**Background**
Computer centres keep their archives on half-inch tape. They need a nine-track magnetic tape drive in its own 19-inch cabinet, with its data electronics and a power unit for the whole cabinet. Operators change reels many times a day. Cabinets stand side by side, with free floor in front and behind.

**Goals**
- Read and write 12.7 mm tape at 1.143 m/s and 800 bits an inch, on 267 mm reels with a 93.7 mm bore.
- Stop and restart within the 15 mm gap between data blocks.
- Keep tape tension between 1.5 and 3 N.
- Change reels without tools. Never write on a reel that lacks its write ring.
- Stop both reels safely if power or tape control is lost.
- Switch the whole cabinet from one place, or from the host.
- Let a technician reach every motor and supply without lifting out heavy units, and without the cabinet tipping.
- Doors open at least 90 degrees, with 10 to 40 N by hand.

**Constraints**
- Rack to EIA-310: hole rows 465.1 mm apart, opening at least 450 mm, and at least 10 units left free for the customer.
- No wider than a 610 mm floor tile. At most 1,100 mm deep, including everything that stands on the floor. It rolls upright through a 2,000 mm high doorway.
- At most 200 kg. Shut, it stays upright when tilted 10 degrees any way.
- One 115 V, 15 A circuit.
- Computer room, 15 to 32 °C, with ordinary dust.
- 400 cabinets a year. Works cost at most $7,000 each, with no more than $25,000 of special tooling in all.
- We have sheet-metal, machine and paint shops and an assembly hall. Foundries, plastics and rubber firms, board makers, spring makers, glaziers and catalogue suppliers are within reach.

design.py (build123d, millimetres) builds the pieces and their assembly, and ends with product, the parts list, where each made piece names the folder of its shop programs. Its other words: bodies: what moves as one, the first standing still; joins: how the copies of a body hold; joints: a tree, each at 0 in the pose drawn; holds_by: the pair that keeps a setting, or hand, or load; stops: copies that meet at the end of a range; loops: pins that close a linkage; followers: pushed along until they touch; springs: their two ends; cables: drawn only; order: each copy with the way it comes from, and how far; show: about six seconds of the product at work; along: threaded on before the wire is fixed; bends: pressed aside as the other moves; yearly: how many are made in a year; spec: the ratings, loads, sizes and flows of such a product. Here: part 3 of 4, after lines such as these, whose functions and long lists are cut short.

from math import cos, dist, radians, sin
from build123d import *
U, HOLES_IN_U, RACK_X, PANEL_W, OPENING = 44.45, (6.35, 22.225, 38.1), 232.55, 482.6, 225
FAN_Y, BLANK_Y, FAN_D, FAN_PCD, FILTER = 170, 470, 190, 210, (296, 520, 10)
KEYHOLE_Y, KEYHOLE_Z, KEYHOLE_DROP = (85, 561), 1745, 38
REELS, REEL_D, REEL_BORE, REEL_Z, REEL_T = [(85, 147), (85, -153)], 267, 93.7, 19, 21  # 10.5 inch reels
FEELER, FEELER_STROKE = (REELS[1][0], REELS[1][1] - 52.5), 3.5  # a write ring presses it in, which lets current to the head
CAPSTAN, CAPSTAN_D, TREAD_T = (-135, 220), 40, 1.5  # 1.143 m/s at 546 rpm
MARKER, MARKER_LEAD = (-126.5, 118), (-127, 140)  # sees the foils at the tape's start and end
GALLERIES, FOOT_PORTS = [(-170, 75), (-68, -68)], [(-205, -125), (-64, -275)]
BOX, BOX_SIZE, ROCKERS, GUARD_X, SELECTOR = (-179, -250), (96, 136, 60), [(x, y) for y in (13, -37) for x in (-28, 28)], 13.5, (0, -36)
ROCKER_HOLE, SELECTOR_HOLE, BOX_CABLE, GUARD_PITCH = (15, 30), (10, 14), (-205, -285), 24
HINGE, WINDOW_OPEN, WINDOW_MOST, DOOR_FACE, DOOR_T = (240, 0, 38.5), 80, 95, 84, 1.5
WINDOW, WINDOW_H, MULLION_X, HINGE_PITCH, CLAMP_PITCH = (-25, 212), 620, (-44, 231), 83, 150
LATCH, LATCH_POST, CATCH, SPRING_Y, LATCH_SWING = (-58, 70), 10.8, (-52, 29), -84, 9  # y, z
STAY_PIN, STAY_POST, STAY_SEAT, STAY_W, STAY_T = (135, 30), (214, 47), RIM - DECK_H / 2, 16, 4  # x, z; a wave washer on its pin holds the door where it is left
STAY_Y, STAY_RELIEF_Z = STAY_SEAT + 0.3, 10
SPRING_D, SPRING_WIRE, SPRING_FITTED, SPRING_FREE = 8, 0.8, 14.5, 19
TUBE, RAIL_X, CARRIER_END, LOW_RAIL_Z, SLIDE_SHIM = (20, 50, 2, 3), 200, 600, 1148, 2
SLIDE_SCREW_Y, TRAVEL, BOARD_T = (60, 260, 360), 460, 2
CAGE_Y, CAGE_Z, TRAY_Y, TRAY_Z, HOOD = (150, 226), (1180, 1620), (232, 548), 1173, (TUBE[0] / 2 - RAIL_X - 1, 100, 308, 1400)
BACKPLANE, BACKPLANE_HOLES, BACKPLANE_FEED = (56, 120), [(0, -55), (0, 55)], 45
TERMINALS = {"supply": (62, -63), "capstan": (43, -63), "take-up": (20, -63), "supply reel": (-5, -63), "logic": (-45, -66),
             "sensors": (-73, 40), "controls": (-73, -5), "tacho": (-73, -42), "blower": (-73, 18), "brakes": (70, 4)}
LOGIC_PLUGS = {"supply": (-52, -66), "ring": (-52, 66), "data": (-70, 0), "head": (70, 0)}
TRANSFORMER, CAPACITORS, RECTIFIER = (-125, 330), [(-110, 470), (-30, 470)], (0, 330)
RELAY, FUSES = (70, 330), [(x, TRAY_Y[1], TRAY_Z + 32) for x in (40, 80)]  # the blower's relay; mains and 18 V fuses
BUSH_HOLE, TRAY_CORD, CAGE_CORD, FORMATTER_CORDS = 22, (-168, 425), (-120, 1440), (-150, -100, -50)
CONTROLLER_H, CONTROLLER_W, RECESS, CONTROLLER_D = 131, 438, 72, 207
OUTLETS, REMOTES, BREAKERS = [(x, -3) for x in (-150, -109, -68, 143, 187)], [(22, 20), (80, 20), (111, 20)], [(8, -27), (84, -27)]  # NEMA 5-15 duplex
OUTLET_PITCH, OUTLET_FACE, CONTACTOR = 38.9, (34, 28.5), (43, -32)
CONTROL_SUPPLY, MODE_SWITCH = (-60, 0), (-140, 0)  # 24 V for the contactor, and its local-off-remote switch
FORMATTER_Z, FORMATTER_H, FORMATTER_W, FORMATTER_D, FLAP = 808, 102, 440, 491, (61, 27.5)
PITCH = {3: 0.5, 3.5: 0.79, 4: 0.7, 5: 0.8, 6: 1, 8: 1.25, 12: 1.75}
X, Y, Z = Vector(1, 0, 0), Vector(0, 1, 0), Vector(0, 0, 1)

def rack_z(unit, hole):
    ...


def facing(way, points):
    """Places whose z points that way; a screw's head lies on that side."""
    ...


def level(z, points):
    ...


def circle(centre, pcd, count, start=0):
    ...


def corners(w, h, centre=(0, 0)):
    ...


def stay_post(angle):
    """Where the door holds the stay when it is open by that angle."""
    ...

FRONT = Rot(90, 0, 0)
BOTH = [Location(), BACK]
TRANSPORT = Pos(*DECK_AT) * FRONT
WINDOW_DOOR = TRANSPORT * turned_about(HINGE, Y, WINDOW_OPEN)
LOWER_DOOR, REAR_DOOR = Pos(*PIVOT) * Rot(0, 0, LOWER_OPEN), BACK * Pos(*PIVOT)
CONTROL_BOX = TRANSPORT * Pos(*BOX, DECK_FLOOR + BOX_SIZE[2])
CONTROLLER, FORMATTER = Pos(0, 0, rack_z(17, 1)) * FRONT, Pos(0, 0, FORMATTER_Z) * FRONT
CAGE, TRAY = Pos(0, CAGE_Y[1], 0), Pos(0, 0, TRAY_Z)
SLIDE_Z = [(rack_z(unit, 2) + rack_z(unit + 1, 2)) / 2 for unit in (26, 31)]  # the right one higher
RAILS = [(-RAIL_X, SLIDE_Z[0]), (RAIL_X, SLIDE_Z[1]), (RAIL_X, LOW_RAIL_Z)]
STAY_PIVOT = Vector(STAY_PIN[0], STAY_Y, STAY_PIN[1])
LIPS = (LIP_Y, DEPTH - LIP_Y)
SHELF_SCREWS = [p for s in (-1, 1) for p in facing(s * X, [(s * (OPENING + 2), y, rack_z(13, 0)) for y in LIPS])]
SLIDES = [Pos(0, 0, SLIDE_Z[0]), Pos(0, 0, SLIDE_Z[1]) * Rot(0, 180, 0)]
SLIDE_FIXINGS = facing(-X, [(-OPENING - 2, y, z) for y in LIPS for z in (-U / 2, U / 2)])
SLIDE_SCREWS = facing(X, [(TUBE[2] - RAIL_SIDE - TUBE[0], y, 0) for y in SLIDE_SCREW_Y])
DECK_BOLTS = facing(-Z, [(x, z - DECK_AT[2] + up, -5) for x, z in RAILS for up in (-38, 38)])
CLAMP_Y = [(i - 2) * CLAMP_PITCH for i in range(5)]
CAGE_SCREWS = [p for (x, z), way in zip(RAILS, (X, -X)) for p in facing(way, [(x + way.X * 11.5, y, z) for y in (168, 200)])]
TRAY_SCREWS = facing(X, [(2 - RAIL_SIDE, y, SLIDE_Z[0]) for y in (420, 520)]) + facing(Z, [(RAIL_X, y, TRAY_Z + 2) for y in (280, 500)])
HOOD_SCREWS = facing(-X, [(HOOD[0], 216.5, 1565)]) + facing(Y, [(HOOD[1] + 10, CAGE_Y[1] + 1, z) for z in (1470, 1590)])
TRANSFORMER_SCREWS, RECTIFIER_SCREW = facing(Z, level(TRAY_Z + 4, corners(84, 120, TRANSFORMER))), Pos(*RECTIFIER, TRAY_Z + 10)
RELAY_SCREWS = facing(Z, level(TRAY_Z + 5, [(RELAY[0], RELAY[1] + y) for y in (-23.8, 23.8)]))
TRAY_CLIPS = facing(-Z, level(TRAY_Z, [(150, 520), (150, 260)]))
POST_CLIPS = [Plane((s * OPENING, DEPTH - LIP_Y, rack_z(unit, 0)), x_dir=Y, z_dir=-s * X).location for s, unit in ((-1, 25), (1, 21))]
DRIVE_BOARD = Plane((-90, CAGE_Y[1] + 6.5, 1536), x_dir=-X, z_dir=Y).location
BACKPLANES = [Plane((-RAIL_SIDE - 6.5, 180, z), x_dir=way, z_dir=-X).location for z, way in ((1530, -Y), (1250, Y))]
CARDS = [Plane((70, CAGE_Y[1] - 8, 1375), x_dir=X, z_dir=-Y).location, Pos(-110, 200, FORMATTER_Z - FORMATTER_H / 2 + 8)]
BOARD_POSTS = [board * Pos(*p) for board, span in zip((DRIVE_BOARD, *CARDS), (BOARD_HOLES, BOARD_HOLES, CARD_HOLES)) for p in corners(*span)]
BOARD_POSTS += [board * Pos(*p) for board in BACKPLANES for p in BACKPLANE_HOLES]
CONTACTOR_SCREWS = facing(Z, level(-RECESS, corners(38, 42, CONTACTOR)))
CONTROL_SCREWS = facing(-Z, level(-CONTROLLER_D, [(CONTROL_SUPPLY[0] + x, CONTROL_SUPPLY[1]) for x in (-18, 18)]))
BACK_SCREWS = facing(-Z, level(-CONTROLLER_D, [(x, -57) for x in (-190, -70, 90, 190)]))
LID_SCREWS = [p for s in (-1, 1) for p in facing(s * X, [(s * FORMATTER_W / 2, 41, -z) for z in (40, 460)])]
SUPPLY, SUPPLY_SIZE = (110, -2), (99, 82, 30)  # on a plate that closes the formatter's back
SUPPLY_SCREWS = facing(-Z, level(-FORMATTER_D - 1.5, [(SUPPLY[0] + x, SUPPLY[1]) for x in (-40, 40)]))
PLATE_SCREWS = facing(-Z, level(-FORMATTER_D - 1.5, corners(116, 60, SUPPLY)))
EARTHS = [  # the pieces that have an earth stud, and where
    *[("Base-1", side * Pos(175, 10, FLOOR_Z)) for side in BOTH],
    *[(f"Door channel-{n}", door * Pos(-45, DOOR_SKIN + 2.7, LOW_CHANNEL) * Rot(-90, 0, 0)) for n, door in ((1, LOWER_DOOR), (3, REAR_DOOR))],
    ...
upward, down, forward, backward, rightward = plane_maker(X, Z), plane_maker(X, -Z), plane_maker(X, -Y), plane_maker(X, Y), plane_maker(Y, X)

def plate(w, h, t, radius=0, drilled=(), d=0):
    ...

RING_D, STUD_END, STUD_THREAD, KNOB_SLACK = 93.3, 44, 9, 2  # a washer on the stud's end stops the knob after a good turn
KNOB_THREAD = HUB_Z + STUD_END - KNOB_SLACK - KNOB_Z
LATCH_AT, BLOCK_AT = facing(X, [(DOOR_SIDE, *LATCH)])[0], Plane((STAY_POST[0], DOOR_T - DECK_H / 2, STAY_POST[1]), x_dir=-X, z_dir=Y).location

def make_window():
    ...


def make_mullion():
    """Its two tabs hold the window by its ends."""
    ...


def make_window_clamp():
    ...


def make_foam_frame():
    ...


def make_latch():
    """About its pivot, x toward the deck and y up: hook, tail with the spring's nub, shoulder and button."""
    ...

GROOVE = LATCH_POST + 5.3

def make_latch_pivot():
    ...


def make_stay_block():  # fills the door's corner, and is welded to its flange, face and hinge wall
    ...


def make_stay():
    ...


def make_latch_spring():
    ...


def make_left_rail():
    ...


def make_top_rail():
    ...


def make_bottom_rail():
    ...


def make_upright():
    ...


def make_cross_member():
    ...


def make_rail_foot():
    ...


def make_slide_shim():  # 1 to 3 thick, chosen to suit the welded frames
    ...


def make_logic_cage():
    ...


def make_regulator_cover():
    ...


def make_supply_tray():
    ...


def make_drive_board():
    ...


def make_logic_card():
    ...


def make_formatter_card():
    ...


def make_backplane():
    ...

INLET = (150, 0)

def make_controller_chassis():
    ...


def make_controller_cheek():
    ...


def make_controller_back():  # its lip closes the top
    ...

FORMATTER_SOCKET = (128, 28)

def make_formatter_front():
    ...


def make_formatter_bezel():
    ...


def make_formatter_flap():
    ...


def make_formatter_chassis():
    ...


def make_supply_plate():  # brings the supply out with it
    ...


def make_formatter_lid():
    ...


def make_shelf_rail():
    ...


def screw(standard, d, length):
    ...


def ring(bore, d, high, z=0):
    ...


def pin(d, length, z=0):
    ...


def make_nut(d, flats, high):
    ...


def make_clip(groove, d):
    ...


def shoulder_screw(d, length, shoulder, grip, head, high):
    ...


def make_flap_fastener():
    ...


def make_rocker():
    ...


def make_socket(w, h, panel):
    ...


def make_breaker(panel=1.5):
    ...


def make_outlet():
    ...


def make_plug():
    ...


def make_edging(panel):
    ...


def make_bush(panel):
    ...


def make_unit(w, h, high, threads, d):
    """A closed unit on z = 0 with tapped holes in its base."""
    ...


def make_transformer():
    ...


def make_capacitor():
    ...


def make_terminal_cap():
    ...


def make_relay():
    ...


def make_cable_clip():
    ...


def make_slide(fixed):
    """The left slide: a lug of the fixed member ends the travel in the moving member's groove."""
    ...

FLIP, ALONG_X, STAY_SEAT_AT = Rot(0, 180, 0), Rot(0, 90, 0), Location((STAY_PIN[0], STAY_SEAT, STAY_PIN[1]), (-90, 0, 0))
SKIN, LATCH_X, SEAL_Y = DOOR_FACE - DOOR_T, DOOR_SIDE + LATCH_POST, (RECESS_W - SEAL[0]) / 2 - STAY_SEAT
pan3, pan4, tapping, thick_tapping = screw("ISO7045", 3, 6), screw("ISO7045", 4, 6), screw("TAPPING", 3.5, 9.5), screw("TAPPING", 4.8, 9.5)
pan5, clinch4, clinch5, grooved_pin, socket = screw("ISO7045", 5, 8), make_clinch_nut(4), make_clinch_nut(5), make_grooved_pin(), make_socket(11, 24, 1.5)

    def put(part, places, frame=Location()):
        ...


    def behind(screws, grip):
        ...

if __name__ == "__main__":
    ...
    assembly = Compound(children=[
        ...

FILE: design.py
        WINDOW_DOOR * Pos(sum(WINDOW) / 2, 0, SKIN - 3) * make_window(),  # Window-1
        *put(make_mullion(), [Pos(x, 0, SKIN - 3) * Rot(0, 0, a) for x, a in zip(MULLION_X, (0, 180))], WINDOW_DOOR),  # Mullion
        *put(make_window_clamp(), [Pos(x, 0, SKIN - 4.5) * Rot(0, 0, a) * Pos(6, 0) for x, a in zip(MULLION_X, (0, 180))], WINDOW_DOOR),  # Window clamp
        *put(screw("ISO7045", 3, 4), facing(-Z, [(x, y, SKIN - 4.5) for x in MULLION_X for y in CLAMP_Y]), WINDOW_DOOR),  # Clamp screw

        WINDOW_DOOR * Pos(*BOX, SKIN - 8) * make_foam_frame(),  # Foam frame-1
        WINDOW_DOOR * LATCH_AT * make_latch_pivot(),  # Latch pivot-1
        WINDOW_DOOR * LATCH_AT * Pos(0, 0, -DOOR_T) * FLIP * screw("ISO7380", 3, 6),  # Post screw-1
        WINDOW_DOOR * LATCH_AT * Pos(0, 0, GROOVE) * make_clip(4, 9),  # Post clip-1
        WINDOW_DOOR * Pos(LATCH_X, *LATCH) * ALONG_X * make_latch(),  # Latch-1
        WINDOW_DOOR * Pos(LATCH_X + 2.5, SPRING_Y, SKIN - SPRING_FITTED) * make_latch_spring(),  # Latch spring-1
        WINDOW_DOOR * Pos(LATCH_X + 2.5, SPRING_Y, DOOR_FACE) * FLIP * pin(3, 8),  # Spring stud-1
        TRANSPORT * Plane(stay_post(WINDOW_OPEN), x_dir=STAY_PIVOT - stay_post(WINDOW_OPEN), z_dir=Y).location * make_stay(),  # Stay-1
        WINDOW_DOOR * BLOCK_AT * make_stay_block(),  # Stay block-1
        *put(shoulder_screw(6, 9, 8, 5, 13, 3.1), facing(Y, [(p.X, STAY_SEAT, p.Z) for p in (stay_post(WINDOW_OPEN), STAY_PIVOT)]), TRANSPORT),  # Stay screw
        TRANSPORT * STAY_SEAT_AT * ring(8, 14, STAY_Y - STAY_SEAT),  # Stay shim-1
        TRANSPORT * STAY_SEAT_AT * Pos(0, 0, STAY_Y - STAY_SEAT + STAY_T) * ring(8.4, 16, 0.5),  # Stay washer-1

        Pos(RAILS[0][0], 0, RAILS[0][1]) * make_left_rail(),  # Left rail-1
        Pos(RAILS[1][0], 0, RAILS[1][1]) * make_top_rail(),  # Top rail-1
        Pos(RAILS[2][0], 0, RAILS[2][1]) * make_bottom_rail(),  # Bottom rail-1
        Pos(RAIL_X, CARRIER_END - TUBE[1] / 2, LOW_RAIL_Z - TUBE[1] / 2) * FRONT * make_upright(),  # Upright-1
        Pos(0, CARRIER_END - TUBE[0] / 2 - 8, SLIDE_Z[0]) * Rot(0, 0, 90) * make_cross_member(),  # Cross member-1
        *put(make_rail_foot(), [Pos(x, 2, z) * FRONT * Rot(0, 0, 180 * (x < 0)) * Pos(3, 0) for x, z in RAILS]),  # Rail foot
        *put(screw("ISO4762", 6, 14), DECK_BOLTS, TRANSPORT),  # Deck bolt
        *put(make_slide(True), SLIDES),  # Slide track
        *put(make_slide(False), SLIDES),  # Slide runner
        *put(screw("ISO7045", 5, 10), [slide * p for slide in SLIDES for p in SLIDE_SCREWS]),  # Runner screw
        *put(make_slide_shim(), [slide * rightward(-OPENING, y).location for slide in SLIDES for y in LIPS]),  # Slide shim
        *put(pan5, [slide * p for slide in SLIDES for p in SLIDE_FIXINGS]),  # Track screw

        *put(make_cable_clip(), POST_CLIPS + TRAY_CLIPS),  # Cable clip
        CAGE * make_logic_cage(),  # Logic cage-1
        *put(thick_tapping, CAGE_SCREWS + TRAY_SCREWS),  # Carrier screw
        CAGE * make_regulator_cover(),  # Regulator cover-1
        *put(tapping, HOOD_SCREWS),  # Cover screw
        DRIVE_BOARD * make_drive_board(),  # Drive board-1
        CARDS[0] * make_logic_card(),  # Logic card-1
        CARDS[1] * make_formatter_card(),  # Formatter card-1
        *put(make_backplane(), BACKPLANES),  # Backplane
        *put(ring(3, 4.2, 8), [p * Pos(0, 0, -8) for p in BOARD_POSTS]),  # Board standoff
        *put(pan3, [p * Pos(0, 0, BOARD_T) for p in BOARD_POSTS]),  # Board screw
        TRAY * make_supply_tray(),  # Supply tray-1
        TRAY * Pos(*TRANSFORMER, 2) * make_transformer(),  # Transformer-1
        *put(screw("ISO7045", 5, 6), TRANSFORMER_SCREWS),  # Transformer screw
        *put(clinch5, behind(TRANSFORMER_SCREWS, 4)),  # Transformer nut
        TRAY * Pos(*RECTIFIER, 2) * plate(29, 29, 8, 2, [(0, 0)], 4.5),  # Rectifier-1
        RECTIFIER_SCREW * screw("ISO7045", 4, 12),  # Rectifier screw-1
        *put(clinch4, behind([RECTIFIER_SCREW], 10)),  # Rectifier nut
        *put(make_capacitor(), level(2, CAPACITORS), TRAY),  # Capacitor
        *put(make_nut(8, 13, 6.8), level(-6.8, CAPACITORS), TRAY),  # Capacitor nut
        *put(make_terminal_cap(), level(2, CAPACITORS), TRAY),  # Terminal cap
        TRAY * Pos(*RELAY, 2) * make_relay(),  # Blower relay-1
        *put(tapping, RELAY_SCREWS),  # Relay screw
        facing(Y, FUSES)[0] * make_breaker(2),  # Mains fuse-1
        facing(Y, FUSES)[1] * make_breaker(2),  # Supply fuse-1

        CONTROLLER * make_controller_chassis(),  # Controller chassis-1
        *put(make_controller_cheek(), [CONTROLLER, CONTROLLER * Rot(0, 0, 180)]),  # Controller cheek
        *put(make_edging(2), [CONTROLLER * Rot(0, 0, a) * Pos(CONTROLLER_W / 2, 0, -RECESS / 2 - 3) * ALONG_X for a in (0, 180)]),  # Edging
        CONTROLLER * make_controller_back(),  # Controller back-1
        *put(tapping, BACK_SCREWS, CONTROLLER),  # Back screw
        CONTROLLER * Pos(*INLET, -CONTROLLER_D) * FLIP * make_socket(32, 24, 1.5),  # Mains inlet-1
        *put(make_outlet(), level(-RECESS, OUTLETS), CONTROLLER),  # Outlet
        *put(screw("ISO7045", 3.5, 8), level(-RECESS, OUTLETS), CONTROLLER),  # Outlet screw
        *put(make_plug(), [(OUTLETS[2][0], OUTLETS[2][1] + s * OUTLET_PITCH / 2, 3 - RECESS) for s in (1, -1)], CONTROLLER),  # Plug
        *put(socket, level(-RECESS, REMOTES), CONTROLLER),  # Remote socket
        CONTROLLER * Pos(*BREAKERS[0], -RECESS) * make_breaker(),  # Breaker-1
        CONTROLLER * Pos(*BREAKERS[1], -RECESS) * make_breaker(),  # Control breaker-1
        CONTROLLER * Pos(*CONTROL_SUPPLY, 1.5 - CONTROLLER_D) * make_unit(50, 42, 40, [(-18, 0), (18, 0)], 4),  # Control transformer-1
        *put(screw("ISO7045", 4, 8), CONTROL_SCREWS, CONTROLLER),  # Control screw
        CONTROLLER * Pos(*MODE_SWITCH, -CONTROLLER_D) * FLIP * make_rocker(),  # Mode switch-1
        CONTROLLER * Pos(*CONTACTOR, -RECESS - 1.5) * FLIP * make_unit(50, 54, 60, corners(38, 42), 4),  # Contactor-1
        *put(screw("ISO7045", 4, 8), CONTACTOR_SCREWS, CONTROLLER),  # Contactor screw

        *put(make_shelf_rail(), [side * Pos(0, 0, FORMATTER_Z - FORMATTER_H / 2) for side in BOTH]),  # Shelf rail
        *put(pan5, SHELF_SCREWS),  # Shelf screw
        *put(clinch5, behind(SHELF_SCREWS, 4)),  # Shelf nut
        FORMATTER * make_formatter_chassis(),  # Formatter chassis-1
        FORMATTER * make_formatter_front(),  # Formatter front-1
        FORMATTER * Pos(0, 0, 2) * make_formatter_bezel(),  # Formatter bezel-1
        FORMATTER * Pos(*FLAP, 6) * make_formatter_flap(),  # Formatter flap-1
        FORMATTER * Pos(FLAP[0] + 3, FLAP[1] - 10, 7.5) * make_flap_fastener(),  # Flap fastener-1
        FORMATTER * Pos(*FORMATTER_SOCKET, 2) * make_socket(11, 24, 2),  # Formatter socket-1
        FORMATTER * make_formatter_lid(),  # Formatter lid-1
        *put(tapping, LID_SCREWS, FORMATTER),  # Lid screw
        FORMATTER * make_supply_plate(),  # Supply plate-1
        *put(tapping, PLATE_SCREWS, FORMATTER),  # Plate screw
        FORMATTER * Pos(*SUPPLY, -FORMATTER_D) * make_unit(*SUPPLY_SIZE, [(-40, 0), (40, 0)], 4),  # Formatter supply-1
        *put(pan4, SUPPLY_SCREWS, FORMATTER),  # Supply screw
        *put(make_bush(1.5), facing(Y, [(CAGE_CORD[0], CAGE_Y[1], CAGE_CORD[1]), (OUTLETS[4][0], CONTROLLER_D, rack_z(17, 1)), *[(x, FORMATTER_D, FORMATTER_Z) for x in FORMATTER_CORDS]])),  # Cable bush
        TRAY * Pos(*TRAY_CORD, 2) * make_bush(2),  # Cord bush-1
    ])

# ---- The product
STEEL, TUBE_STEEL, ALLOY, SHEET_ALLOY, BAR_STEEL = "steel DC01", "mild steel S235", "aluminium 6061-T6", "aluminium 5052-H32", "free-cutting steel 11SMnPb30"
FRAME_PAINT, PANEL_PAINT, DARK_PAINT = "#8d9094 paint", "#d8d5cb paint", "#4a4d52 paint"
MADE = [
    (STEEL, FRAME_PAINT, "Base, Post, Side rail, Castor beam, Screen, Roof, Sill, Filter guide, Blanking cover, Kick plate, Pivot support, Header plate, Supply tray"),
    (STEEL, PANEL_PAINT, "End panel, Lower door, Rear door, Lower stiffener, Rear stiffener, Door channel, Window door, Mullion, Window clamp, Control box"),
    (STEEL, PANEL_PAINT, "Controller chassis, Controller cheek, Controller back, Formatter chassis, Formatter front, Formatter bezel, Formatter flap, Formatter lid, Supply plate"),
    (STEEL, "zinc steel", "Logic cage, Regulator cover, Shelf rail, Slide shim"),
    (TUBE_STEEL, "zinc steel", "Latch"),
    ("structural steel S355", "zinc steel", "Stay"),
    (TUBE_STEEL, FRAME_PAINT, "Left rail, Top rail, Bottom rail, Upright, Cross member, Rail foot, Foot pad, Jack block"),
    (TUBE_STEEL, PANEL_PAINT, "Panel stud, Stay block"),
    (BAR_STEEL, "zinc steel", "Door pin, Hinge shaft, Latch pivot"),
    ("cast iron", FRAME_PAINT, "Foot"),
    ("stainless steel 303", "chrome", "Tape guide, Guide flange"),
    (ALLOY, "aluminium", "Deck, Hub support, Pressure plate, Trim disc, Capstan, Roller, Top hinge bar, Brace, Bottom hinge bar, Ramp cover, Catch block"),
    ("acetal (POM)", "black plastic", "Knob"),
    (SHEET_ALLOY, "aluminium", "Gallery strip"),
    (SHEET_ALLOY, PANEL_PAINT, "Column cover, Control face"),
    ("ABS", "#d8d5cb plastic", "Header, Head cover, Switch guard"),
    ("acrylic", "clear", "Window"),
    ("rubber NR", "black rubber", "Hub ring"),
    ("rubber CR", "black rubber", "Capstan tread"),
    ("foam", "dark grey foam", "Filter, Top seal, Bottom seal, Foam frame, Blower gasket"),
    ("spring steel", "steel", "Latch spring, Hinge spring"),
    ("stainless steel 304", "steel", "Guide spring"),
    ("FR4", "green plastic", "Drive board, Logic card, Formatter card, Backplane"),
]
STANDARD = {  # screws in the transport and its door go in with thread-locker, which is not listed
    "ISO7045 M3x4": "Clamp screw", "ISO7045 M3x6": "Board screw", "ISO7045 M4x6": "Roof screw, Header screw, Supply screw, Hinge screw",
    "ISO7045 M4x8": "Contactor screw, Control screw", "ISO7045 M4x10": "Head cover screw", "ISO7045 M4x12": "Rectifier screw", "ISO7045 M5x8": "Rack screw, Shelf screw, Track screw", "ISO7045 M5x10": "Runner screw",
    "ISO7045 M5x6": "Transformer screw", "TAPPING 4.8x9.5": "Carrier screw", "ISO7045 M5x35": "Kick screw",
    "ISO4762 M3x20": "Head screw, Marker screw", "ISO4762 M3x30": "Guide screw", "ISO4762 M4x16": "Capstan motor screw", "ISO4762 M4x25": "Ramp screw, Catch screw", "ISO4762 M5x16": "Blower screw", "ISO4762 M5x20": "Motor screw",
    "ISO4762 M6x14": "Deck bolt", "ISO4762 M8x25": "Foot bolt", "ISO7380 M3x6": "Post screw", "ISO10642 M3x6": "Bar screw", "ISO4026 M5x10": "Hub screw", "ISO4026 M3x6": "Capstan screw",
    "TAPPING 2.9x9.5": "Guard screw", "TAPPING 3.5x9.5": "Cover screw, Back screw, Lid screw, Relay screw, Plate screw", "TAPPING 3.5x13": "Box screw", "ISO4032 M8": "Capacitor nut",
    "CLINCH M5": "Rack nut, Kick nut, Shelf nut, Transformer nut", "CLINCH M4": "Roof nut, Header nut, Rectifier nut",
    "STANDOFF M3x8": "Board standoff", "STUD M3x8": "Spring stud", "NYLON M8": "Door washer", "NYLON M12": "Thrust washer",
    "DIN6799 6": "Pin clip", "DIN6799 4": "Post clip", "FOOT 10x3": "Bumper", "ISO7380 M5x8": "Stop screw", "ISO2338 3x10": "Head dowel", "DIN137 M8": "Stay washer",
}


def thread(male, d, points, z0, z1):
    return [{"male": male, "d": d, "pitch": PITCH[d], "from": [*p, z0], "to": [*p, z1]} for p in points]


def cross_threads(points, *depths):
    x0, x1 = (SLIDE_SHIM - OPENING + depth for depth in depths)
    return [{"male": False, "d": 5, "pitch": PITCH[5], "from": [x0, p.position.Y, p.position.Z], "to": [x1, p.position.Y, p.position.Z]} for p in points]


AXIS = [(0, 0)]
REEL_MOTOR, CAPSTAN_MOTOR = "DC reel motor 24 V 60 W 600 rpm with spring brake 24 V", "DC capstan motor 24 V 40 W 2200 rpm with tachometer, 7 V a 1000 rpm"
CASTOR, SLIDE, PIANO_HINGE = "swivel castor 75 with M12 stem, 100 kg", "chassis slide 85 x 570, locks in and out, 120 kg a pair", "continuous hinge 38 x 640, weldable"
GROOVED_PIN = ("grooved pin ISO 8745 4 x 18", BAR_STEEL, "steel", 2, [])
RING_SWITCH = "plunger switch 1 A, normally open, M8 barrel, ball tip, 1 N"
BEARING = "flanged ball bearing MF106-ZZ 6 x 10 x 3"
UNITS_BOUGHT = {  # what is sold, material, finish, grams, threads
    "Weld nut": ("weld nut DIN 929 M12", TUBE_STEEL, FRAME_PAINT, 18, thread(False, 12, AXIS, 0, 10)),
    "Earth stud": ("earth weld stud M4 x 8 with 11 flange", TUBE_STEEL, "zinc steel", 1, thread(True, 4, AXIS, 0.8, 8)),
    "Earth nut": ("nut M4 with captive toothed lock washer", TUBE_STEEL, "zinc steel", 1, thread(False, 4, AXIS, 0.5, 3.7)),
    "Earth screw": ("pan head screw M4 x 6 with captive toothed lock washer", TUBE_STEEL, "zinc steel", 2, thread(True, 4, AXIS, 0, -5.5)),
    "Castor": (CASTOR, TUBE_STEEL, "zinc steel", 130, thread(True, 12, AXIS, 0, 16)),
    "Castor fork": (CASTOR, TUBE_STEEL, "zinc steel", 220, []),
    "Wheel": (CASTOR, "PA6", "dark grey plastic", 130, []),
    "Leveller": ("levelling foot 32 with M8 stem", TUBE_STEEL, "zinc steel", 70, thread(True, 8, AXIS, 27, 56)),
    "Rear leveller": ("levelling foot 32 with M12 stem", TUBE_STEEL, "zinc steel", 130, thread(True, 12, AXIS, 27, 105)),
    "Fan": ("axial fan 200 with two finger guards, 115 V 35 W", "aluminium A380", DARK_PAINT, 1500, thread(False, 4, circle((0, 0), FAN_PCD, 4, 45), 0, -5)),
    "Magnet": ("self-adhesive magnetic catch 50 x 12, 18 N", TUBE_STEEL, DARK_PAINT, 25, []),
    "Ball catch": ("ball plunger M8 x 16, ball 5, stroke 1.5, 18 N", "stainless steel 304", "steel", 5, thread(True, 8, AXIS, 0, -16)),
    "Reel motor": (REEL_MOTOR, TUBE_STEEL, DARK_PAINT, 3500, thread(False, 5, circle((0, 0), 76, 4, 45), 0, -13)),
    "Reel shaft": (REEL_MOTOR, "steel C45", "steel", 62, []),
    "Capstan motor": (CAPSTAN_MOTOR, TUBE_STEEL, DARK_PAINT, 1400, thread(False, 4, circle((0, 0), 60, 3, 90), 0, -13)),
    "Capstan shaft": (CAPSTAN_MOTOR, "steel C45", "steel", 15, []),
    "Take-up reel": ("empty tape reel 10.5 inch", "PS", "#e4e6e8 plastic", 330, []),

    "Supply reel": ("tape reel 10.5 inch", "PS", "clear", 330, []),
    "Tape": ("magnetic tape 12.7 mm x 732 m", "PET", "#5a3a26 plastic", 600, []),
    "Write ring": ("write-enable ring for a tape reel", "HDPE", "#e0b020 plastic", 8, []),
    "Ring switch": (RING_SWITCH, "stainless steel 304", "steel", 18, thread(True, 8, AXIS, 0, 14)),
    "Feeler": (RING_SWITCH, "stainless steel 304", "steel", 1, []),
    "Marker sensor": ("two-channel reflective sensor 5 V with logic outputs", "PBT-GF30", "black plastic", 6, thread(False, 3, [(0, -6), (0, 6)], 0, 10)),
    "Stop washer": ("washer ISO 7093 M5", TUBE_STEEL, "zinc steel", 1, []),
    "Gasket washer": ("spacer washer 5.3 x 10 x 2", TUBE_STEEL, "zinc steel", 1, []),
    "Guide shim": ("shim DIN 988 3 x 6 x 0.2", "spring steel", "steel", 0.03, []),
    "Bearing outer ring": (BEARING, "bearing steel 100Cr6", "steel", 0.6, []),
    "Bearing inner ring": (BEARING, "bearing steel 100Cr6", "steel", 0.3, []),
    "Roller shim": ("shim ring 6 x 8 x 0.5", "spring steel", "steel", 0.1, []),
    "Stay shim": ("shim DIN 988 8 x 14 x 0.3", "spring steel", "steel", 0.3, []),
    "Shaft screw": ("shoulder screw ISO 7379 6 x 12, M5", "alloy steel 42CrMo4", "steel", 6, thread(True, 5, AXIS, 0, -9.5)),
    "Shoulder screw": ("shoulder screw ISO 7379 6 x 16, M5", "alloy steel 42CrMo4", "steel", 7, thread(True, 5, AXIS, 0, -9.5)),
    "Stay screw": ("shoulder screw DIN 923 M6 x 5, class 8.8", "steel C45", "zinc steel", 7, thread(True, 6, AXIS, 0, -9)),
    "Hinge dowel": GROOVED_PIN,
    "Catch pin": GROOVED_PIN,
    "Head": ("nine-track read/write head with centre-tapped write coils and an erase bar", "stainless steel 304", "steel", 80, thread(False, 3, [(0, -6), (0, 6)], 0, 8)),
    "Head post": ("spacer M4 x 40, male and female", "brass C360", "nickel", 14, thread(True, 4, AXIS, 0, -8) + thread(False, 4, AXIS, 40, 30)),
    "Left pane": ("float glass 3 x 80 x 365, edges ground", "glass", "clear", 220, []),
    "Right pane": ("float glass 3 x 74 x 332, edges ground", "glass", "clear", 185, []),
    "Hole plug": ("hole plug 6.5", "PA6", "grey plastic", 1, []),
    "Thumb screw": ("captive thumb screw M5 x 20, shank to DIN 7964", "stainless steel 304", "steel", 7, thread(True, 5, AXIS, -14, -20)),
    "Blower": ("vacuum blower 115 V 250 W, 6 kPa", "aluminium A380", "aluminium", 2200, []),
    "Pressure switch": ("vacuum switch 3 kPa 1 A, normally open, M5 port with sealing ring", "PBT-GF30", "black plastic", 15, thread(True, 5, AXIS, 0, 8)),
    "Loop transducer": ("vacuum transducer 0 to 6 kPa, 5 V, 0.5 to 4.5 V out, M5 port with sealing ring", "PBT-GF30", "black plastic", 15, thread(True, 5, AXIS, 0, 8)),
    "Rocker": ("snap-in rocker switch 15 x 30", "PA6", "white plastic", 10, []),  # all but that for power are on-off-on; switches are drawn in one piece
    "Selector": ("snap-in thumbwheel switch 10 x 14", "PA6", "black plastic", 6, []),
    "Deck leaf": (PIANO_HINGE, TUBE_STEEL, PANEL_PAINT, 150, []),
    "Door leaf": (PIANO_HINGE, TUBE_STEEL, PANEL_PAINT, 130, []),
    "Slide track": (SLIDE, TUBE_STEEL, "zinc steel", 1300, cross_threads(SLIDE_FIXINGS, 0, 4)),
    "Slide runner": (SLIDE, TUBE_STEEL, "zinc steel", 1200, cross_threads(SLIDE_SCREWS, 13, 4.1)),
    "Transformer": ("transformer 115 V to 18 V, 250 VA with thermal fuse and shrouded terminals", TUBE_STEEL, DARK_PAINT, 4500, []),
    "Rectifier": ("bridge rectifier 25 A 200 V", "bakelite", "black plastic", 20, []),
    "Capacitor": ("electrolytic capacitor 35000 uF 40 V with M8 stud", ALLOY, "#3b5f9a plastic", 420, thread(True, 8, AXIS, 0, -12)),
    "Terminal cap": ("insulating terminal cap for a 65 can", "PVC", "black plastic", 15, []),
    "Blower relay": ("solid-state relay 115 V 10 A with finger cover, 3 to 32 V input", "PBT-GF30 V0", "black plastic", 90, []),
    "Mains fuse": ("snap-in fuse holder with slow fuse 6.3 A 250 V", "PA6 V0", "black plastic", 12, []),
    "Supply fuse": ("snap-in fuse holder with slow fuse 12.5 A", "PA6 V0", "black plastic", 12, []),
    "Cable clip": ("push-mount cable clip 9 for a 6.4 hole", "PA6", "black plastic", 1, []),
    "Kick spacer": ("spacer 5.3 x 10 x 26", TUBE_STEEL, "zinc steel", 11, []),
    "Cable bush": ("strain-relief bush 22 for 1.5 mm sheet", "PA6", "black plastic", 3, []),
    "Cord bush": ("strain-relief bush 22 for 2 mm sheet", "PA6", "black plastic", 3, []),
    "Edging": ("grommet strip for 2 mm sheet", "rubber", "black rubber", 5, []),
    "Floor edging": ("grommet strip for 3 mm sheet", "rubber", "black rubber", 6, []),
    "Mains inlet": ("snap-in mains inlet 115 V 16 A", "PA6 V0", "black plastic", 20, []),
    "Outlet": ("duplex outlet NEMA 5-15R", "PA6 V0", "#6b5a4a plastic", 60, thread(False, 3.5, AXIS, -1.5, -10)),
    "Outlet screw": ("pan head screw 6-32 x 5/16", TUBE_STEEL, "zinc steel", 1, thread(True, 3.5, AXIS, 0, -8)),
    "Plug": ("mains plug NEMA 5-15P with cord", "PVC", "grey plastic", 40, []),
    "Remote socket": ("snap-in socket, three-way", "PA6", "white plastic", 5, []),
    "Formatter socket": ("snap-in socket, three-way, for 2 mm sheet", "PA6", "white plastic", 5, []),
    "Breaker": ("snap-in circuit breaker 115 V 15 A", "PA6 V0", "black plastic", 20, []),
    "Control breaker": ("snap-in circuit breaker 115 V 0.5 A", "PA6 V0", "black plastic", 20, []),
    "Control transformer": ("potted safety transformer 115 V to 24 V, 10 VA, short-circuit proof", "PA6 V0", "black plastic", 300, thread(False, 4, [(-18, 0), (18, 0)], 0, 10)),
    "Mode switch": ("snap-in rocker switch 15 x 30, on-off-on", "PA6", "black plastic", 10, []),
    "Contactor": ("contactor 115 V 20 A with 24 V coil", "PA6 V0", "grey plastic", 250, thread(False, 4, corners(38, 42), 0, 10)),
    "Flap fastener": ("square-headed panel screw M4", "zinc", "zinc steel", 5, thread(True, 4, AXIS, 0, -5)),
    "Formatter supply": ("enclosed power supply 115 V to 5 V 50 W, 99 x 82 x 30", SHEET_ALLOY, "aluminium", 250, thread(False, 4, [(-40, 0), (40, 0)], 0, 10)),
}
pieces = {name: {"folder": name.lower().replace(" ", "_"), "material": material, "finish": finish} for material, finish, names in MADE for name in names.split(", ")}
pieces |= {name: {"bought": code} for code, names in STANDARD.items() for name in names.split(", ")}
pieces |= {name: dict(zip(("bought", "material", "finish", "grams", "threads"), unit)) for name, unit in UNITS_BOUGHT.items()}
pieces["Hub support"]["threads"], pieces["Knob"]["threads"] = thread(True, 12, AXIS, 27, STUD_END), thread(False, 12, AXIS, 0, KNOB_THREAD)
pieces["Tape"]["prop"] = True  # all on its reel: the length that runs through the columns is not drawn


def of(name, last=1, first=1, step=1):
    return [f"{name}-{i}" for i in range(first, last + 1, step)]


def step(copies, way, travel=60, **more):
    return {"put": copies.split(", ") if isinstance(copies, str) else copies, "from": list(way), "travel": travel, **more}


def by_way(copies, *moves):
    return step(copies, moves[0].normalized(), 0, path=[list(move) for move in moves])


def one_by_one(copies, ways, travel=60):
    return [step([copy], way, travel) for copy, way in zip(copies, ways)]


def group(name, first, *steps):
    return {"group": name, "steps": [{"put": [first]}, *steps]}


def within(*groups):
    return [copy for g in groups for s in g["steps"] for copy in s["put"] if copy[0] != "@"]


def turn(frame, way):
    return (frame * Pos(*way)).position - frame.position


def at(frame, *point):
    return list((frame * Pos(*point)).position)


def joined(how, host, *copies):
    return [[copy, host, how] for copy in copies]


def earthing(host):
    """The studs of that copy, then the nuts that clamp the wires' tags."""
    return [step(f"Earth {name}-{n + 1}", turn(p, Z), 10) for n, (copy, p) in enumerate(EARTHS) if copy == host for name in ("stud", "nut")]


WASHER_WAY = {"Lower": Vector(-80, -20, 0), "Rear": Vector(-80, 20, 0)}

def door_steps(door, frame, n):
    back, name = turn(frame, Y), f"{door} door"
    return [group(name, f"{name}-1", step(of("Door channel", n + 1, n), back), step(f"{door} stiffener-1", back), *earthing(f"Door channel-{n}"), step(of("Magnet", n + 1, n), back)),
            step(f"@{name}", -back if door == "Rear" else -Y, 200), step(of("Door washer", n + 1, n), -turn(frame, X), 0, path=[list(WASHER_WAY[door])]), step(f"Door pin-{n}", Z), step(f"Door pin-{n + 1}", -Z),
            step(of("Pin clip", 2 * n + 2, 2 * n - 1), -turn(frame, X), 20)]


def door_copies(door, n):
    return [*within(door_steps(door, Location(), n)[0]), *of("Door pin", n + 1, n), *of("Pin clip", 2 * n + 2, 2 * n - 1)]


def hub_copies(n):
    return [f"{name}-{n}" for name in ("Reel shaft", "Hub support", "Hub screw", "Hub ring", "Pressure plate", "Thrust washer", "Stop washer", "Stop screw")]


DOOR_IN, DOOR_ACROSS = turn(WINDOW_DOOR, -Z), turn(WINDOW_DOOR, X)
WINDOW_STEPS = group(
    "window door", "Window door-1", step("Stay block-1", Z), step(of("Mullion", 2), DOOR_IN), step("Deck leaf-1, Door leaf-1", DOOR_IN), step("Spring stud-1", -DOOR_IN), step("Window-1", DOOR_IN, 8),
    step(of("Window clamp", 2), DOOR_IN, 10), step(of("Clamp screw", 10), DOOR_IN, 10), step("Foam frame-1", DOOR_IN, 20), step("Latch spring-1", DOOR_IN, 20),
    by_way("@latch", DOOR_IN * 14, DOOR_ACROSS * 20, DOOR_IN * 60), step("Post screw-1", -DOOR_ACROSS))
LATCH_STEPS = group("latch", "Latch pivot-1", step("Latch-1", DOOR_ACROSS), step("Post clip-1", DOOR_IN))
DECK_STEPS = group(
    "deck", "Deck-1", step("Catch pin-1", -X), step([*of("Hinge shaft", 2), *of("Head dowel", 2)], -Y), step(of("Hinge spring", 2), Y), step(of("Shaft screw", 2), Y),
    step("Top seal-1, Bottom seal-1", -Y), step(of("Bumper", 4) + of("Gallery strip", 2), Y), step("Ring switch-1, Feeler-1", Y),
    step("Reel motor-1, Reel shaft-1", Y), step("Reel motor-2, Reel shaft-2", Y), step(of("Motor screw", 8), -Y), step("Capstan motor-1, Capstan shaft-1", Y), step(of("Capstan motor screw", 3), -Y),
    step("@capstan", -Y), step("Capstan screw-1", X, 30),
    step(of("Roller shim", 3, 1, 2), -Y), step("@roller 1", -Y), step("@roller 2", -Y), step(of("Roller shim", 4, 2, 2), -Y), step(of("Shoulder screw", 2), -Y),
    step(of("Guide shim", 2) + of("Guide spring", 2), -Y), *[step(of(name, 2), -Y) for name in ("Guide flange", "Tape guide", "Guide screw")],
    step("Head-1, Marker sensor-1", -Y), step(of("Head screw", 2) + of("Marker screw", 2), Y),
    step("Ramp cover-1, Catch block-1", -Y), step("Ramp screw-1, Catch screw-1, Earth screw-1", Y), step("Ball catch-1", X), step(of("Head post", 2), -Y), step("Head cover-1", -Y), step(of("Head cover screw", 2), -Y),
    step(of("Hub support", 2), -Y), step(of("Hub screw", 2), X),
    *[step(of(name, 2), -Y) for name in ("Hub ring", "Pressure plate", "Thrust washer", "Knob", "Stop washer", "Stop screw", "Trim disc")],
    step("@column cover", -Y), step(of("Hinge dowel", 2), Z, 30), step(of("Thumb screw", 2), -Y), step("@control box", -Y), step(of("Box screw", 2), Y),
    step(of("Pressure switch", 2) + of("Loop transducer", 2), Y), step(["Blower gasket-1", *of("Gasket washer", 4)], Y), step("Blower-1", Y), step(of("Blower screw", 4), Y))
CAPSTAN_STEPS = group("capstan", "Capstan-1", step("Capstan tread-1", -Y))
ROLLER_STEPS = [group(f"roller {n}", f"Roller-{n}", *[step(f"Bearing outer ring-{i}, Bearing inner ring-{i}", way) for i, way in ((2 * n - 1, Y), (2 * n, -Y))]) for n in (1, 2)]
COVER_STEPS = group("column cover", "Column cover-1", step("Top hinge bar-1, Brace-1, Bottom hinge bar-1", -Y), step(of("Bar screw", 6), Y), step("Left pane-1, Right pane-1", Y), step(of("Hole plug", 2), -Y))
BOX_STEPS = group("control box", "Control box-1", step("Control face-1", -Y), step(of("Switch guard", 2), -Y), step(of("Guard screw", 4), Y), step([*of("Rocker", 4), "Selector-1"], -Y))
CAGE_STEPS = group(
    "cage", "Logic cage-1", *earthing("Logic cage-1"), step("Cable bush-1", Y), step(of("Board standoff", 4), -Y), step(of("Board standoff", 8, 5), Y), step(of("Board standoff", 16, 13), X), step("Drive board-1", Y), step(of("Board screw", 4), Y),
    step("Logic card-1", -Y), step(of("Board screw", 8, 5), -Y), step("Regulator cover-1", Y, 100), step("Cover screw-1", -X), step(of("Cover screw", 3, 2), Y),
    step(of("Backplane", 2), -X), step(of("Board screw", 16, 13), -X))
TRAY_STEPS = group(
    "supply", "Supply tray-1", step([*of("Transformer nut", 4), "Rectifier nut-1"], -Z), *earthing("Supply tray-1"),
    step(["Cord bush-1", "Transformer-1", "Rectifier-1", "Blower relay-1", *of("Capacitor", 2)], Z), step([*of("Transformer screw", 4), "Rectifier screw-1", *of("Relay screw", 2)], Z),
    step(of("Capacitor nut", 2) + of("Cable clip", 4, 3), -Z), step(of("Terminal cap", 2), Z), step("Mains fuse-1, Supply fuse-1", Y))
CARRIER_STEPS = group("carrier", "Upright-1", step("Top rail-1, Bottom rail-1", -Y), step("Cross member-1", -X), step("Left rail-1", -X), step(of("Rail foot", 3), -Y))
# The slides go on the posts first. Drawn out, they take the bare carrier, and that takes its units one by one.
SLIDE_STEPS = [
    *[s for n, way in ((1, X), (2, -X)) for s in (step(of("Slide shim", 2 * n, 2 * n - 1), way), step(f"Slide track-{n}, Slide runner-{n}", way), step(of("Track screw", 4 * n, 4 * n - 3), -way))],
    *one_by_one(of("Cable clip", 2), (X, -X))]
TRANSPORT_STEPS = [
    step("@carrier", -Y, 640), *one_by_one(of("Runner screw", 6), [X] * 3 + [-X] * 3, 40),
    by_way("@supply", Z * 25, -Y * 600), step(of("Carrier screw", 6, 5), X, 20), step(of("Carrier screw", 8, 7), Z, 20),
    step("@cage", -Y, 380), step(of("Carrier screw", 2), X, 20), step(of("Carrier screw", 4, 3), -X, 20),
    step("@deck", -Y, 200), step(of("Deck bolt", 2), Y, 20),
    by_way(of("Deck bolt", 4, 3), Y * 125, -X * 25, -Z * 130, X * 125), by_way(of("Deck bolt", 6, 5), Y * 125, X * 100)]
CONTROLLER_STEPS = group(
    "controller", "Controller chassis-1", *one_by_one(of("Controller cheek", 2), (X, -X)), *earthing("Controller chassis-1"), step([*of("Outlet", 5), "Contactor-1"], Y, 150), step(of("Outlet screw", 5) + of("Contactor screw", 4), -Y),
    step([*of("Remote socket", 3), "Breaker-1", "Control breaker-1"], -Y), {"put": of("Edging", 2), "in_place": "threaded"},  # grommet strip is bent and pushed on to the edge
    group("back", "Controller back-1", *earthing("Controller back-1"), step("Mains inlet-1, Cable bush-2, Mode switch-1", Y), step("Control transformer-1", -Y), step(of("Control screw", 2), Y)),
    step("@back", Y), step(of("Back screw", 4), Y))
FORMATTER_STEPS = group(
    "formatter", "Formatter chassis-1", step("Formatter front-1", -Y), step("Formatter bezel-1", -Y), step(of("Board standoff", 12, 9), -Z), *earthing("Formatter chassis-1"),
    step("Formatter card-1", Z, 120), step(of("Board screw", 12, 9), Z), step("Formatter flap-1, Formatter socket-1", -Y), step("Flap fastener-1", -Y),
    group("supply plate", "Supply plate-1", step("Formatter supply-1", -Y), step(of("Supply screw", 2), Y)), step("@supply plate", Y), step(of("Plate screw", 4), Y),
    step(of("Cable bush", 5, 3), Y), step("Formatter lid-1", Z), step(of("Lid screw", 2), -X), step(of("Lid screw", 4, 3), X))
ORDER = [
    {"put": ["Base-1"]}, step(of("Kick nut", 4), Y, 10), step(of("Foot pad", 2), Y), step("Screen-1", -Z),
    *[s for n in (1, 2) for s in (group(f"beam {n}", f"Castor beam-{n}", step(of("Weld nut", 2 * n, 2 * n - 1), Z)), step(f"@beam {n}", -Z))],
    step(of("Post", 4), Z), *one_by_one(of("Side rail", 2), (-X, X)), step(of("Jack block", 2), -Z), step("Roof-1", Z, 100), step("Sill-1", -Y), step("Sill-2", Y), step(["Sill-3", *of("Filter guide", 2)], Z),
    step(of("Rack nut", 8), Y, 10), *earthing("Base-1"), *earthing("Roof-1"), {"put": ["Floor edging-1"], "in_place": "threaded"},  # pushed on likewise
    step(of("Castor", 4) + of("Castor fork", 4) + of("Wheel", 4), -Z), step(of("Foot", 2), -Y), step(of("Foot bolt", 4), Y, 30), step(of("Leveller", 2) + of("Rear leveller", 2), -Z),
    step(of("Kick spacer", 4), -Y), step("Kick plate-1", -Y), step(of("Kick screw", 4), -Y),
    group("header", "Header plate-1", step(of("Header nut", 3), -Y), step("Header-1", -Y)), step("@header", -Y), by_way(of("Header screw", 3), Y * 30, -Z * 100),
    group("blank", "Blanking cover-1", step(of("Roof nut", 4), -Z)), step("@blank", -Z), step("Fan-1", -Z, 120), step(of("Roof screw", 8), Z), by_way("Filter-1", Z * 0.1, Y * 40, Z * 30),
    *[s for n, way in ((1, X), (2, -X)) for s in (group(f"shelf {n}", f"Shelf rail-{n}", step(of("Shelf nut", 2 * n, 2 * n - 1), way)), step(f"@shelf {n}", way))],
    step(of("Shelf screw", 2), -X), step(of("Shelf screw", 4, 3), X),
    FORMATTER_STEPS, step("@formatter", -Y, 520), CONTROLLER_STEPS, step("@controller", -Y, 250), step("Pivot support-1", -Y), step(of("Rack screw", 8), -Y), step(of("Plug", 2), -Y),
    COVER_STEPS, BOX_STEPS, CAPSTAN_STEPS, *ROLLER_STEPS, DECK_STEPS, CAGE_STEPS, TRAY_STEPS, CARRIER_STEPS, *SLIDE_STEPS, *TRANSPORT_STEPS,
    LATCH_STEPS, WINDOW_STEPS, step("@window door", -Y), step(of("Hinge screw", 8), -Y, 70),
    *[by_way(copy, Z * 8, (-X - Y) * 80) for copy in ("Stay shim-1", "Stay-1", "Stay washer-1")], by_way(of("Stay screw", 2), Z * 15, (-X - Y) * 80),
    step("Take-up reel-1", -Y), group("full reel", "Supply reel-1", {"put": ["Tape-1"], "in_place": "wound"}, step("Write ring-1", Y)), step("@full reel", -Y),
    *door_steps("Lower", LOWER_DOOR, 1), *door_steps("Rear", REAR_DOOR, 3),
    *[s for n, out in ((1, -X), (2, X)) for s in (group(f"panel {n}", f"End panel-{n}", step(of("Panel stud", 4 * n, 4 * n - 3), -out), *earthing(f"End panel-{n}")),
                                                 step(f"@panel {n}", Z, 0, path=[[0, 0, KEYHOLE_DROP], list(out * 30)]))],
]


MOVING = {
    "lower door": door_copies("Lower", 1), "rear door": door_copies("Rear", 3), "column cover": within(COVER_STEPS),
    **{f"{name.lower()} {n}": [f"{name}-{n}"] for name, count in (("Castor fork", 4), ("Wheel", 4), ("Leveller", 2), ("Rear leveller", 2), ("Guide flange", 2), ("Thumb screw", 2)) for n in range(1, count + 1)},
    **{f"roller {n}": [f"Roller-{n}", *of("Bearing outer ring", 2 * n, 2 * n - 1)] for n in (1, 2)},
    "take-up": hub_copies(1) + ["Take-up reel-1"], "supply": hub_copies(2) + ["Supply reel-1", "Tape-1", "Write ring-1"], **{f"knob {n}": [f"Knob-{n}", f"Trim disc-{n}"] for n in (1, 2)},
    "capstan": ["Capstan shaft-1", "Capstan screw-1", *within(CAPSTAN_STEPS)], "latch": ["Latch-1"], "stay": ["Stay-1"], "feeler": ["Feeler-1"],
    "cover lift": of("Hinge shaft", 2) + of("Shaft screw", 2) + of("Hinge dowel", 2),
}
MOVING["window door"] = [copy for copy in within(WINDOW_STEPS, LATCH_STEPS) if copy not in ("Deck leaf-1", "Latch-1")] + ["Stay screw-1"]
CARRIED = within(BOX_STEPS, *ROLLER_STEPS, DECK_STEPS, CAGE_STEPS, TRAY_STEPS, CARRIER_STEPS, {"steps": TRANSPORT_STEPS})
MOVING["transport"] = [copy for copy in CARRIED if copy not in sum(MOVING.values(), [])] + [*of("Slide runner", 2), "Deck leaf-1", "Stay screw-2", "Stay shim-1", "Stay washer-1", *of("Hinge screw", 8)]


def hinge(name, on, point, axis, **more):
    return {"name": name, "type": "hinge", "on": on, "moves": name, "at": point, "axis": list(axis), **more}


def sliding(name, point, span, **more):
    """Square to the deck; forward is positive."""
    return {**hinge(name, "transport", at(TRANSPORT, *point), -Y, range=span, **more), "type": "slide"}


def sprung(copy, body, place, fixed, moving):
    return {"copy": copy, "from": ["transport", at(TRANSPORT, *place, fixed)], "to": [body, at(TRANSPORT, *place, moving)]}


def screwed(name, on, point, axis, d, span, **more):
    return {**hinge(name, on, point, axis, range=[round(360 * mm / PITCH[d]) for mm in span], **more), "type": "screw", "pitch": PITCH[d]}


def cable(d, finish, *points, fixed=0, body="transport"):
    """Through these points; the first so many are on the cabinet, the others ride on the body."""
    spots = [Vector(*p) for p in points]
    ways = [(spots[min(i + 1, len(spots) - 1)] - spots[max(i - 1, 0)]).normalized() for i in range(len(spots))]
    return [{"d": d, "finish": finish, "through": [["cabinet" if i < fixed else body, list(p), list(way)] for i, (p, way) in enumerate(zip(spots, ways))]}]


def twin(*points, d=2.5, apart=X * 2.5, spread=None, fixed=0):
    """Two wires side by side, which may spread to their last terminals."""
    gaps = [apart] * (len(points) - 1) + [spread or apart]
    return [c for s, colour in ((1, "red plastic"), (-1, "black plastic")) for c in cable(d, colour, *[Vector(*p) + gap * s for p, gap in zip(points, gaps)], fixed=fixed)]


def from_board(name):
    return at(DRIVE_BOARD, *TERMINALS[name], BOARD_T), at(DRIVE_BOARD, *TERMINALS[name], 35)


def wires(colour, *runs):
    """Single wires in the controller, each bowed into its free room."""
    return [c for a, b in runs for c in cable(2.5, f"{colour} plastic", *[at(CONTROLLER, *p) for p in (a, ((a[0] + b[0]) / 2, (a[1] + b[1]) / 2 + 8, -152), b)], fixed=3)]


def clipped(clips, n):
    return at(clips[n], 0, 0, 7)


def tag(n, out=0):
    """Beside the nut of earth stud n, or that far in front of it."""
    return at(EARTHS[n - 1][1], 0, 5.5, 2.5 + out)


CORD, GREEN, CAGE_HOLE = "grey plastic", "green plastic", [(CAGE_CORD[0], y, CAGE_CORD[1]) for y in (245, 205)]
PLUG_ENDS = [at(CONTROLLER, OUTLETS[2][0], OUTLETS[2][1] + s * OUTLET_PITCH / 2, 33 - RECESS) for s in (1, -1)]
FUSE_ENDS = [[(x + dx, y - 30, z) for dx in (-4, 4)] for x, y, z in FUSES]
PRIMARY, RELAY_ENDS = [(-160, y, 1215) for y in (365, 295)], [(RELAY[0] + x, RELAY[1] + y, TRAY_Z + 30) for x, y in corners(28, 24)]
CORD_END, BLOWER_LEAD, FORMATTER_MAINS = (*TRAY_CORD, TRAY_Z + 25), (-160, 255, 1205), (110, 461, 800)
LIVE, NEUTRAL = [(INLET[0] + x, INLET[1], 14 - CONTROLLER_D) for x in (-7, 7)]
BREAKER_ENDS = [[(x + dx, y, -RECESS - 30) for dx in (-4, 4)] for x, y in BREAKERS]
POLES, COIL = [[(CONTACTOR[0] + x, CONTACTOR[1] + y, -RECESS - 61.5) for x, y in corners(24, 40)], [(CONTACTOR[0] + x, CONTACTOR[1], -RECESS - 61.5) for x in (-20, 20)]]
WINDINGS = [(CONTROL_SUPPLY[0] + x, CONTROL_SUPPLY[1] + y, 41.5 - CONTROLLER_D) for x, y in corners(36, 20)]
MODES = [(MODE_SWITCH[0], MODE_SWITCH[1] + y, 22 - CONTROLLER_D) for y in (0, 10, -10)]  # common, local, remote

CABLES = [
    # mains: all of it passes the 15 A breaker, then the contactor to the outlets, or the small breaker to the control transformer
    *wires("black", (LIVE, BREAKER_ENDS[0][0]), (BREAKER_ENDS[0][1], POLES[0]), (BREAKER_ENDS[0][1], BREAKER_ENDS[1][0]), (BREAKER_ENDS[1][1], WINDINGS[2]),
           *[(POLES[1], (x + 12, y, -RECESS - 24)) for x, y in OUTLETS]),  # NEMA 5-15R, earth down: live is on the right from the front
    *wires("white", (NEUTRAL, POLES[2]), (POLES[2], WINDINGS[3]), *[(POLES[3], (x - 12, y, -RECESS - 24)) for x, y in OUTLETS]),
    # isolated 24 V closes the contactor: at once on local, or on remote through a contact at any of the three sockets
    *wires("blue", (WINDINGS[0], MODES[0]), (MODES[1], COIL[0]), (COIL[1], WINDINGS[1]),
           *[run for x, y in REMOTES for run in ((MODES[2], (x, y + 7, -RECESS - 14)), ((x, y - 7, -RECESS - 14), COIL[0]))]),
    # three-core cords to the transport, the formatter and the fan; the first hangs from a clip in a loop of 670, for a span of 620 when drawn out
    *cable(9, CORD, PLUG_ENDS[0], (-72, 18, 935), (-118, 24, 913), (-140, 24, 911.5), (-165, 28, 912), (-205, 40, 912), (-232, 42, 916), (-240, 42, 960), (-232, 44, 1002), (-210, 62, 1008),
           (-238, 300, 1030), (-238, 520, 1270), (-218, 545, 1305), clipped(POST_CLIPS, 0), (-214, 572, 1020), (-205, 545, 930), (-185, 460, 945),
           *[(*TRAY_CORD, TRAY_Z + z) for z in (-40, 0)], CORD_END, fixed=17),
    *cable(9, CORD, PLUG_ENDS[1], (-80, 16, 896), (-140, 26, 902.5), (-205, 30, 905), (-232, 30, 903), (-240, 34, 860), (-238, 40, 760), (-205, 56, 738), (-170, 300, 738), (-150, 530, 745),
           *[(FORMATTER_CORDS[0], y, FORMATTER_Z) for y in (530, 491, 460)], (60, 340, 800), FORMATTER_MAINS, fixed=15),
    *cable(3, "white plastic", *[(-140, y, z) for y, z in circle((25, 907), 20, 8) + [(35, 907)]], fixed=9),  # the tie round these two
    *cable(6, CORD, at(CONTROLLER, *OUTLETS[4], -RECESS - 24), *[at(CONTROLLER, OUTLETS[4][0], 0, -z) for z in (190, 230)], (240, 300, 1100), (240, 300, 1660), (70, 240, 1740), fixed=6),
    # on the tray the live core passes the fuse, to the transformer and to the relay that starts the blower
    *cable(2.5, "black plastic", CORD_END, (-150, 520, 1215), (10, 512, 1210), FUSE_ENDS[0][0]), *cable(2.5, "black plastic", FUSE_ENDS[0][1], (30, 420, 1215), (-100, 410, 1220), PRIMARY[0]),
    *cable(2.5, "black plastic", FUSE_ENDS[0][1], (60, 430, 1225), RELAY_ENDS[1]), *cable(2.5, "white plastic", CORD_END, (-184, 380, 1222), (-184, 310, 1222), PRIMARY[1]),
    *cable(2.5, "black plastic", RELAY_ENDS[3], (60, 262, 1235), (-130, 250, 1215), BLOWER_LEAD),
    *cable(2.5, "white plastic", PRIMARY[1], (-163, 283, 1210), BLOWER_LEAD),
    *cable(6, CORD, BLOWER_LEAD, (-200, 262, 1200), (-205, 255, 1160), (-170, 200, 1145), (-137, 134, 1160)),
    *twin(*from_board("blower"), (20, 270, 1390), (60, 300, 1260), (RELAY[0], *RELAY_ENDS[0][1:]), d=1.6, spread=X * 14),
    # 24 V: transformer, fuse, rectifier, capacitors, drive board
    *cable(2.5, "red plastic", (-90, 340, 1240), (0, 400, 1235), (76, 490, 1215), FUSE_ENDS[1][0]), *cable(2.5, "red plastic", FUSE_ENDS[1][1], (100, 440, 1220), (20, 360, 1215), (8, 322, TRAY_Z + 10)),
    *cable(2.5, "black plastic", (-90, 320, 1240), (-40, 322, 1230), (-8, 322, TRAY_Z + 10)),
    *twin((0, 338, TRAY_Z + 10), (-20, 410, 1300), (-30, 470, 1310), (-30, 470, 1286), apart=-X * 14), *twin((-30, 470, 1286), (-35, 470, 1310), (-105, 470, 1310), (-110, 470, 1286), apart=-X * 14),
    *twin(*from_board("supply"), (-160, 280, 1380), (-130, 400, 1330), (-110, 468, 1320), (-110, 470, 1286), apart=-X * 2.5, spread=-X * 14),
    # the motors with their brakes and tachometer; the loop transducers, the foot switches (in series) and the marker sensor; the rockers
    *[c for names, p, back in ((("take-up", "brakes"), REELS[0], -140), (("supply reel", "brakes"), REELS[1], -140), (("capstan", "tacho"), CAPSTAN, -100)) for name, up in zip(names, (-8, 8))
      for c in twin(*from_board(name), *CAGE_HOLE, at(TRANSPORT, p[0], p[1] + up, -173), at(TRANSPORT, p[0], p[1] + up, back), d=1.6)],
    *[c for p in GALLERIES + FOOT_PORTS for c in twin(*from_board("sensors"), *CAGE_HOLE, at(TRANSPORT, p[0], max(p[1], -125), -150), at(TRANSPORT, *p, -70), at(TRANSPORT, *p, -28), d=1.6, apart=X * 4)],
    *cable(4, CORD, *from_board("sensors"), *CAGE_HOLE, *[at(TRANSPORT, *MARKER_LEAD, z) for z in (-40, 15)], at(TRANSPORT, MARKER[0], MARKER[1] + 10, 22)),
    *twin(at(CARDS[0], *LOGIC_PLUGS["ring"], BOARD_T), at(CARDS[0], *LOGIC_PLUGS["ring"], 40), *[at(TRANSPORT, FEELER[0] - dx, FEELER[1] - 8, z) for dx, z in ((60, -147), (0, -60))], at(TRANSPORT, *FEELER, -24), d=1.6),
    *[c for p in (*ROCKERS, SELECTOR) for c in twin(*from_board("controls"), *CAGE_HOLE, (-180, 140, 1290), *[at(TRANSPORT, *BOX_CABLE, z) for z in (-70, -10, 10, 28)], at(CONTROL_BOX, *p, -22), d=1.6)],
    # 5 V and data: harness, logic cards and head
    *cable(12, CORD, *from_board("logic"), (-150, 266, 1455), (-203, 282, 1450), (-205, 348, 1500), (-205, 330, 1595), (-208, 250, 1606), at(BACKPLANES[0], 0, BACKPLANE_FEED, BOARD_T)),
    *cable(12, CORD, *from_board("logic"), (-110, 270, 1400), (-150, 320, 1370), (-175, 345, 1325), (-204, 262, 1280), (-204, 262, 1205), at(BACKPLANES[1], 0, BACKPLANE_FEED, BOARD_T)),
    *twin(*from_board("logic"), *CAGE_HOLE, at(CARDS[0], *LOGIC_PLUGS["supply"], 30), at(CARDS[0], *LOGIC_PLUGS["supply"], BOARD_T), d=1.6),
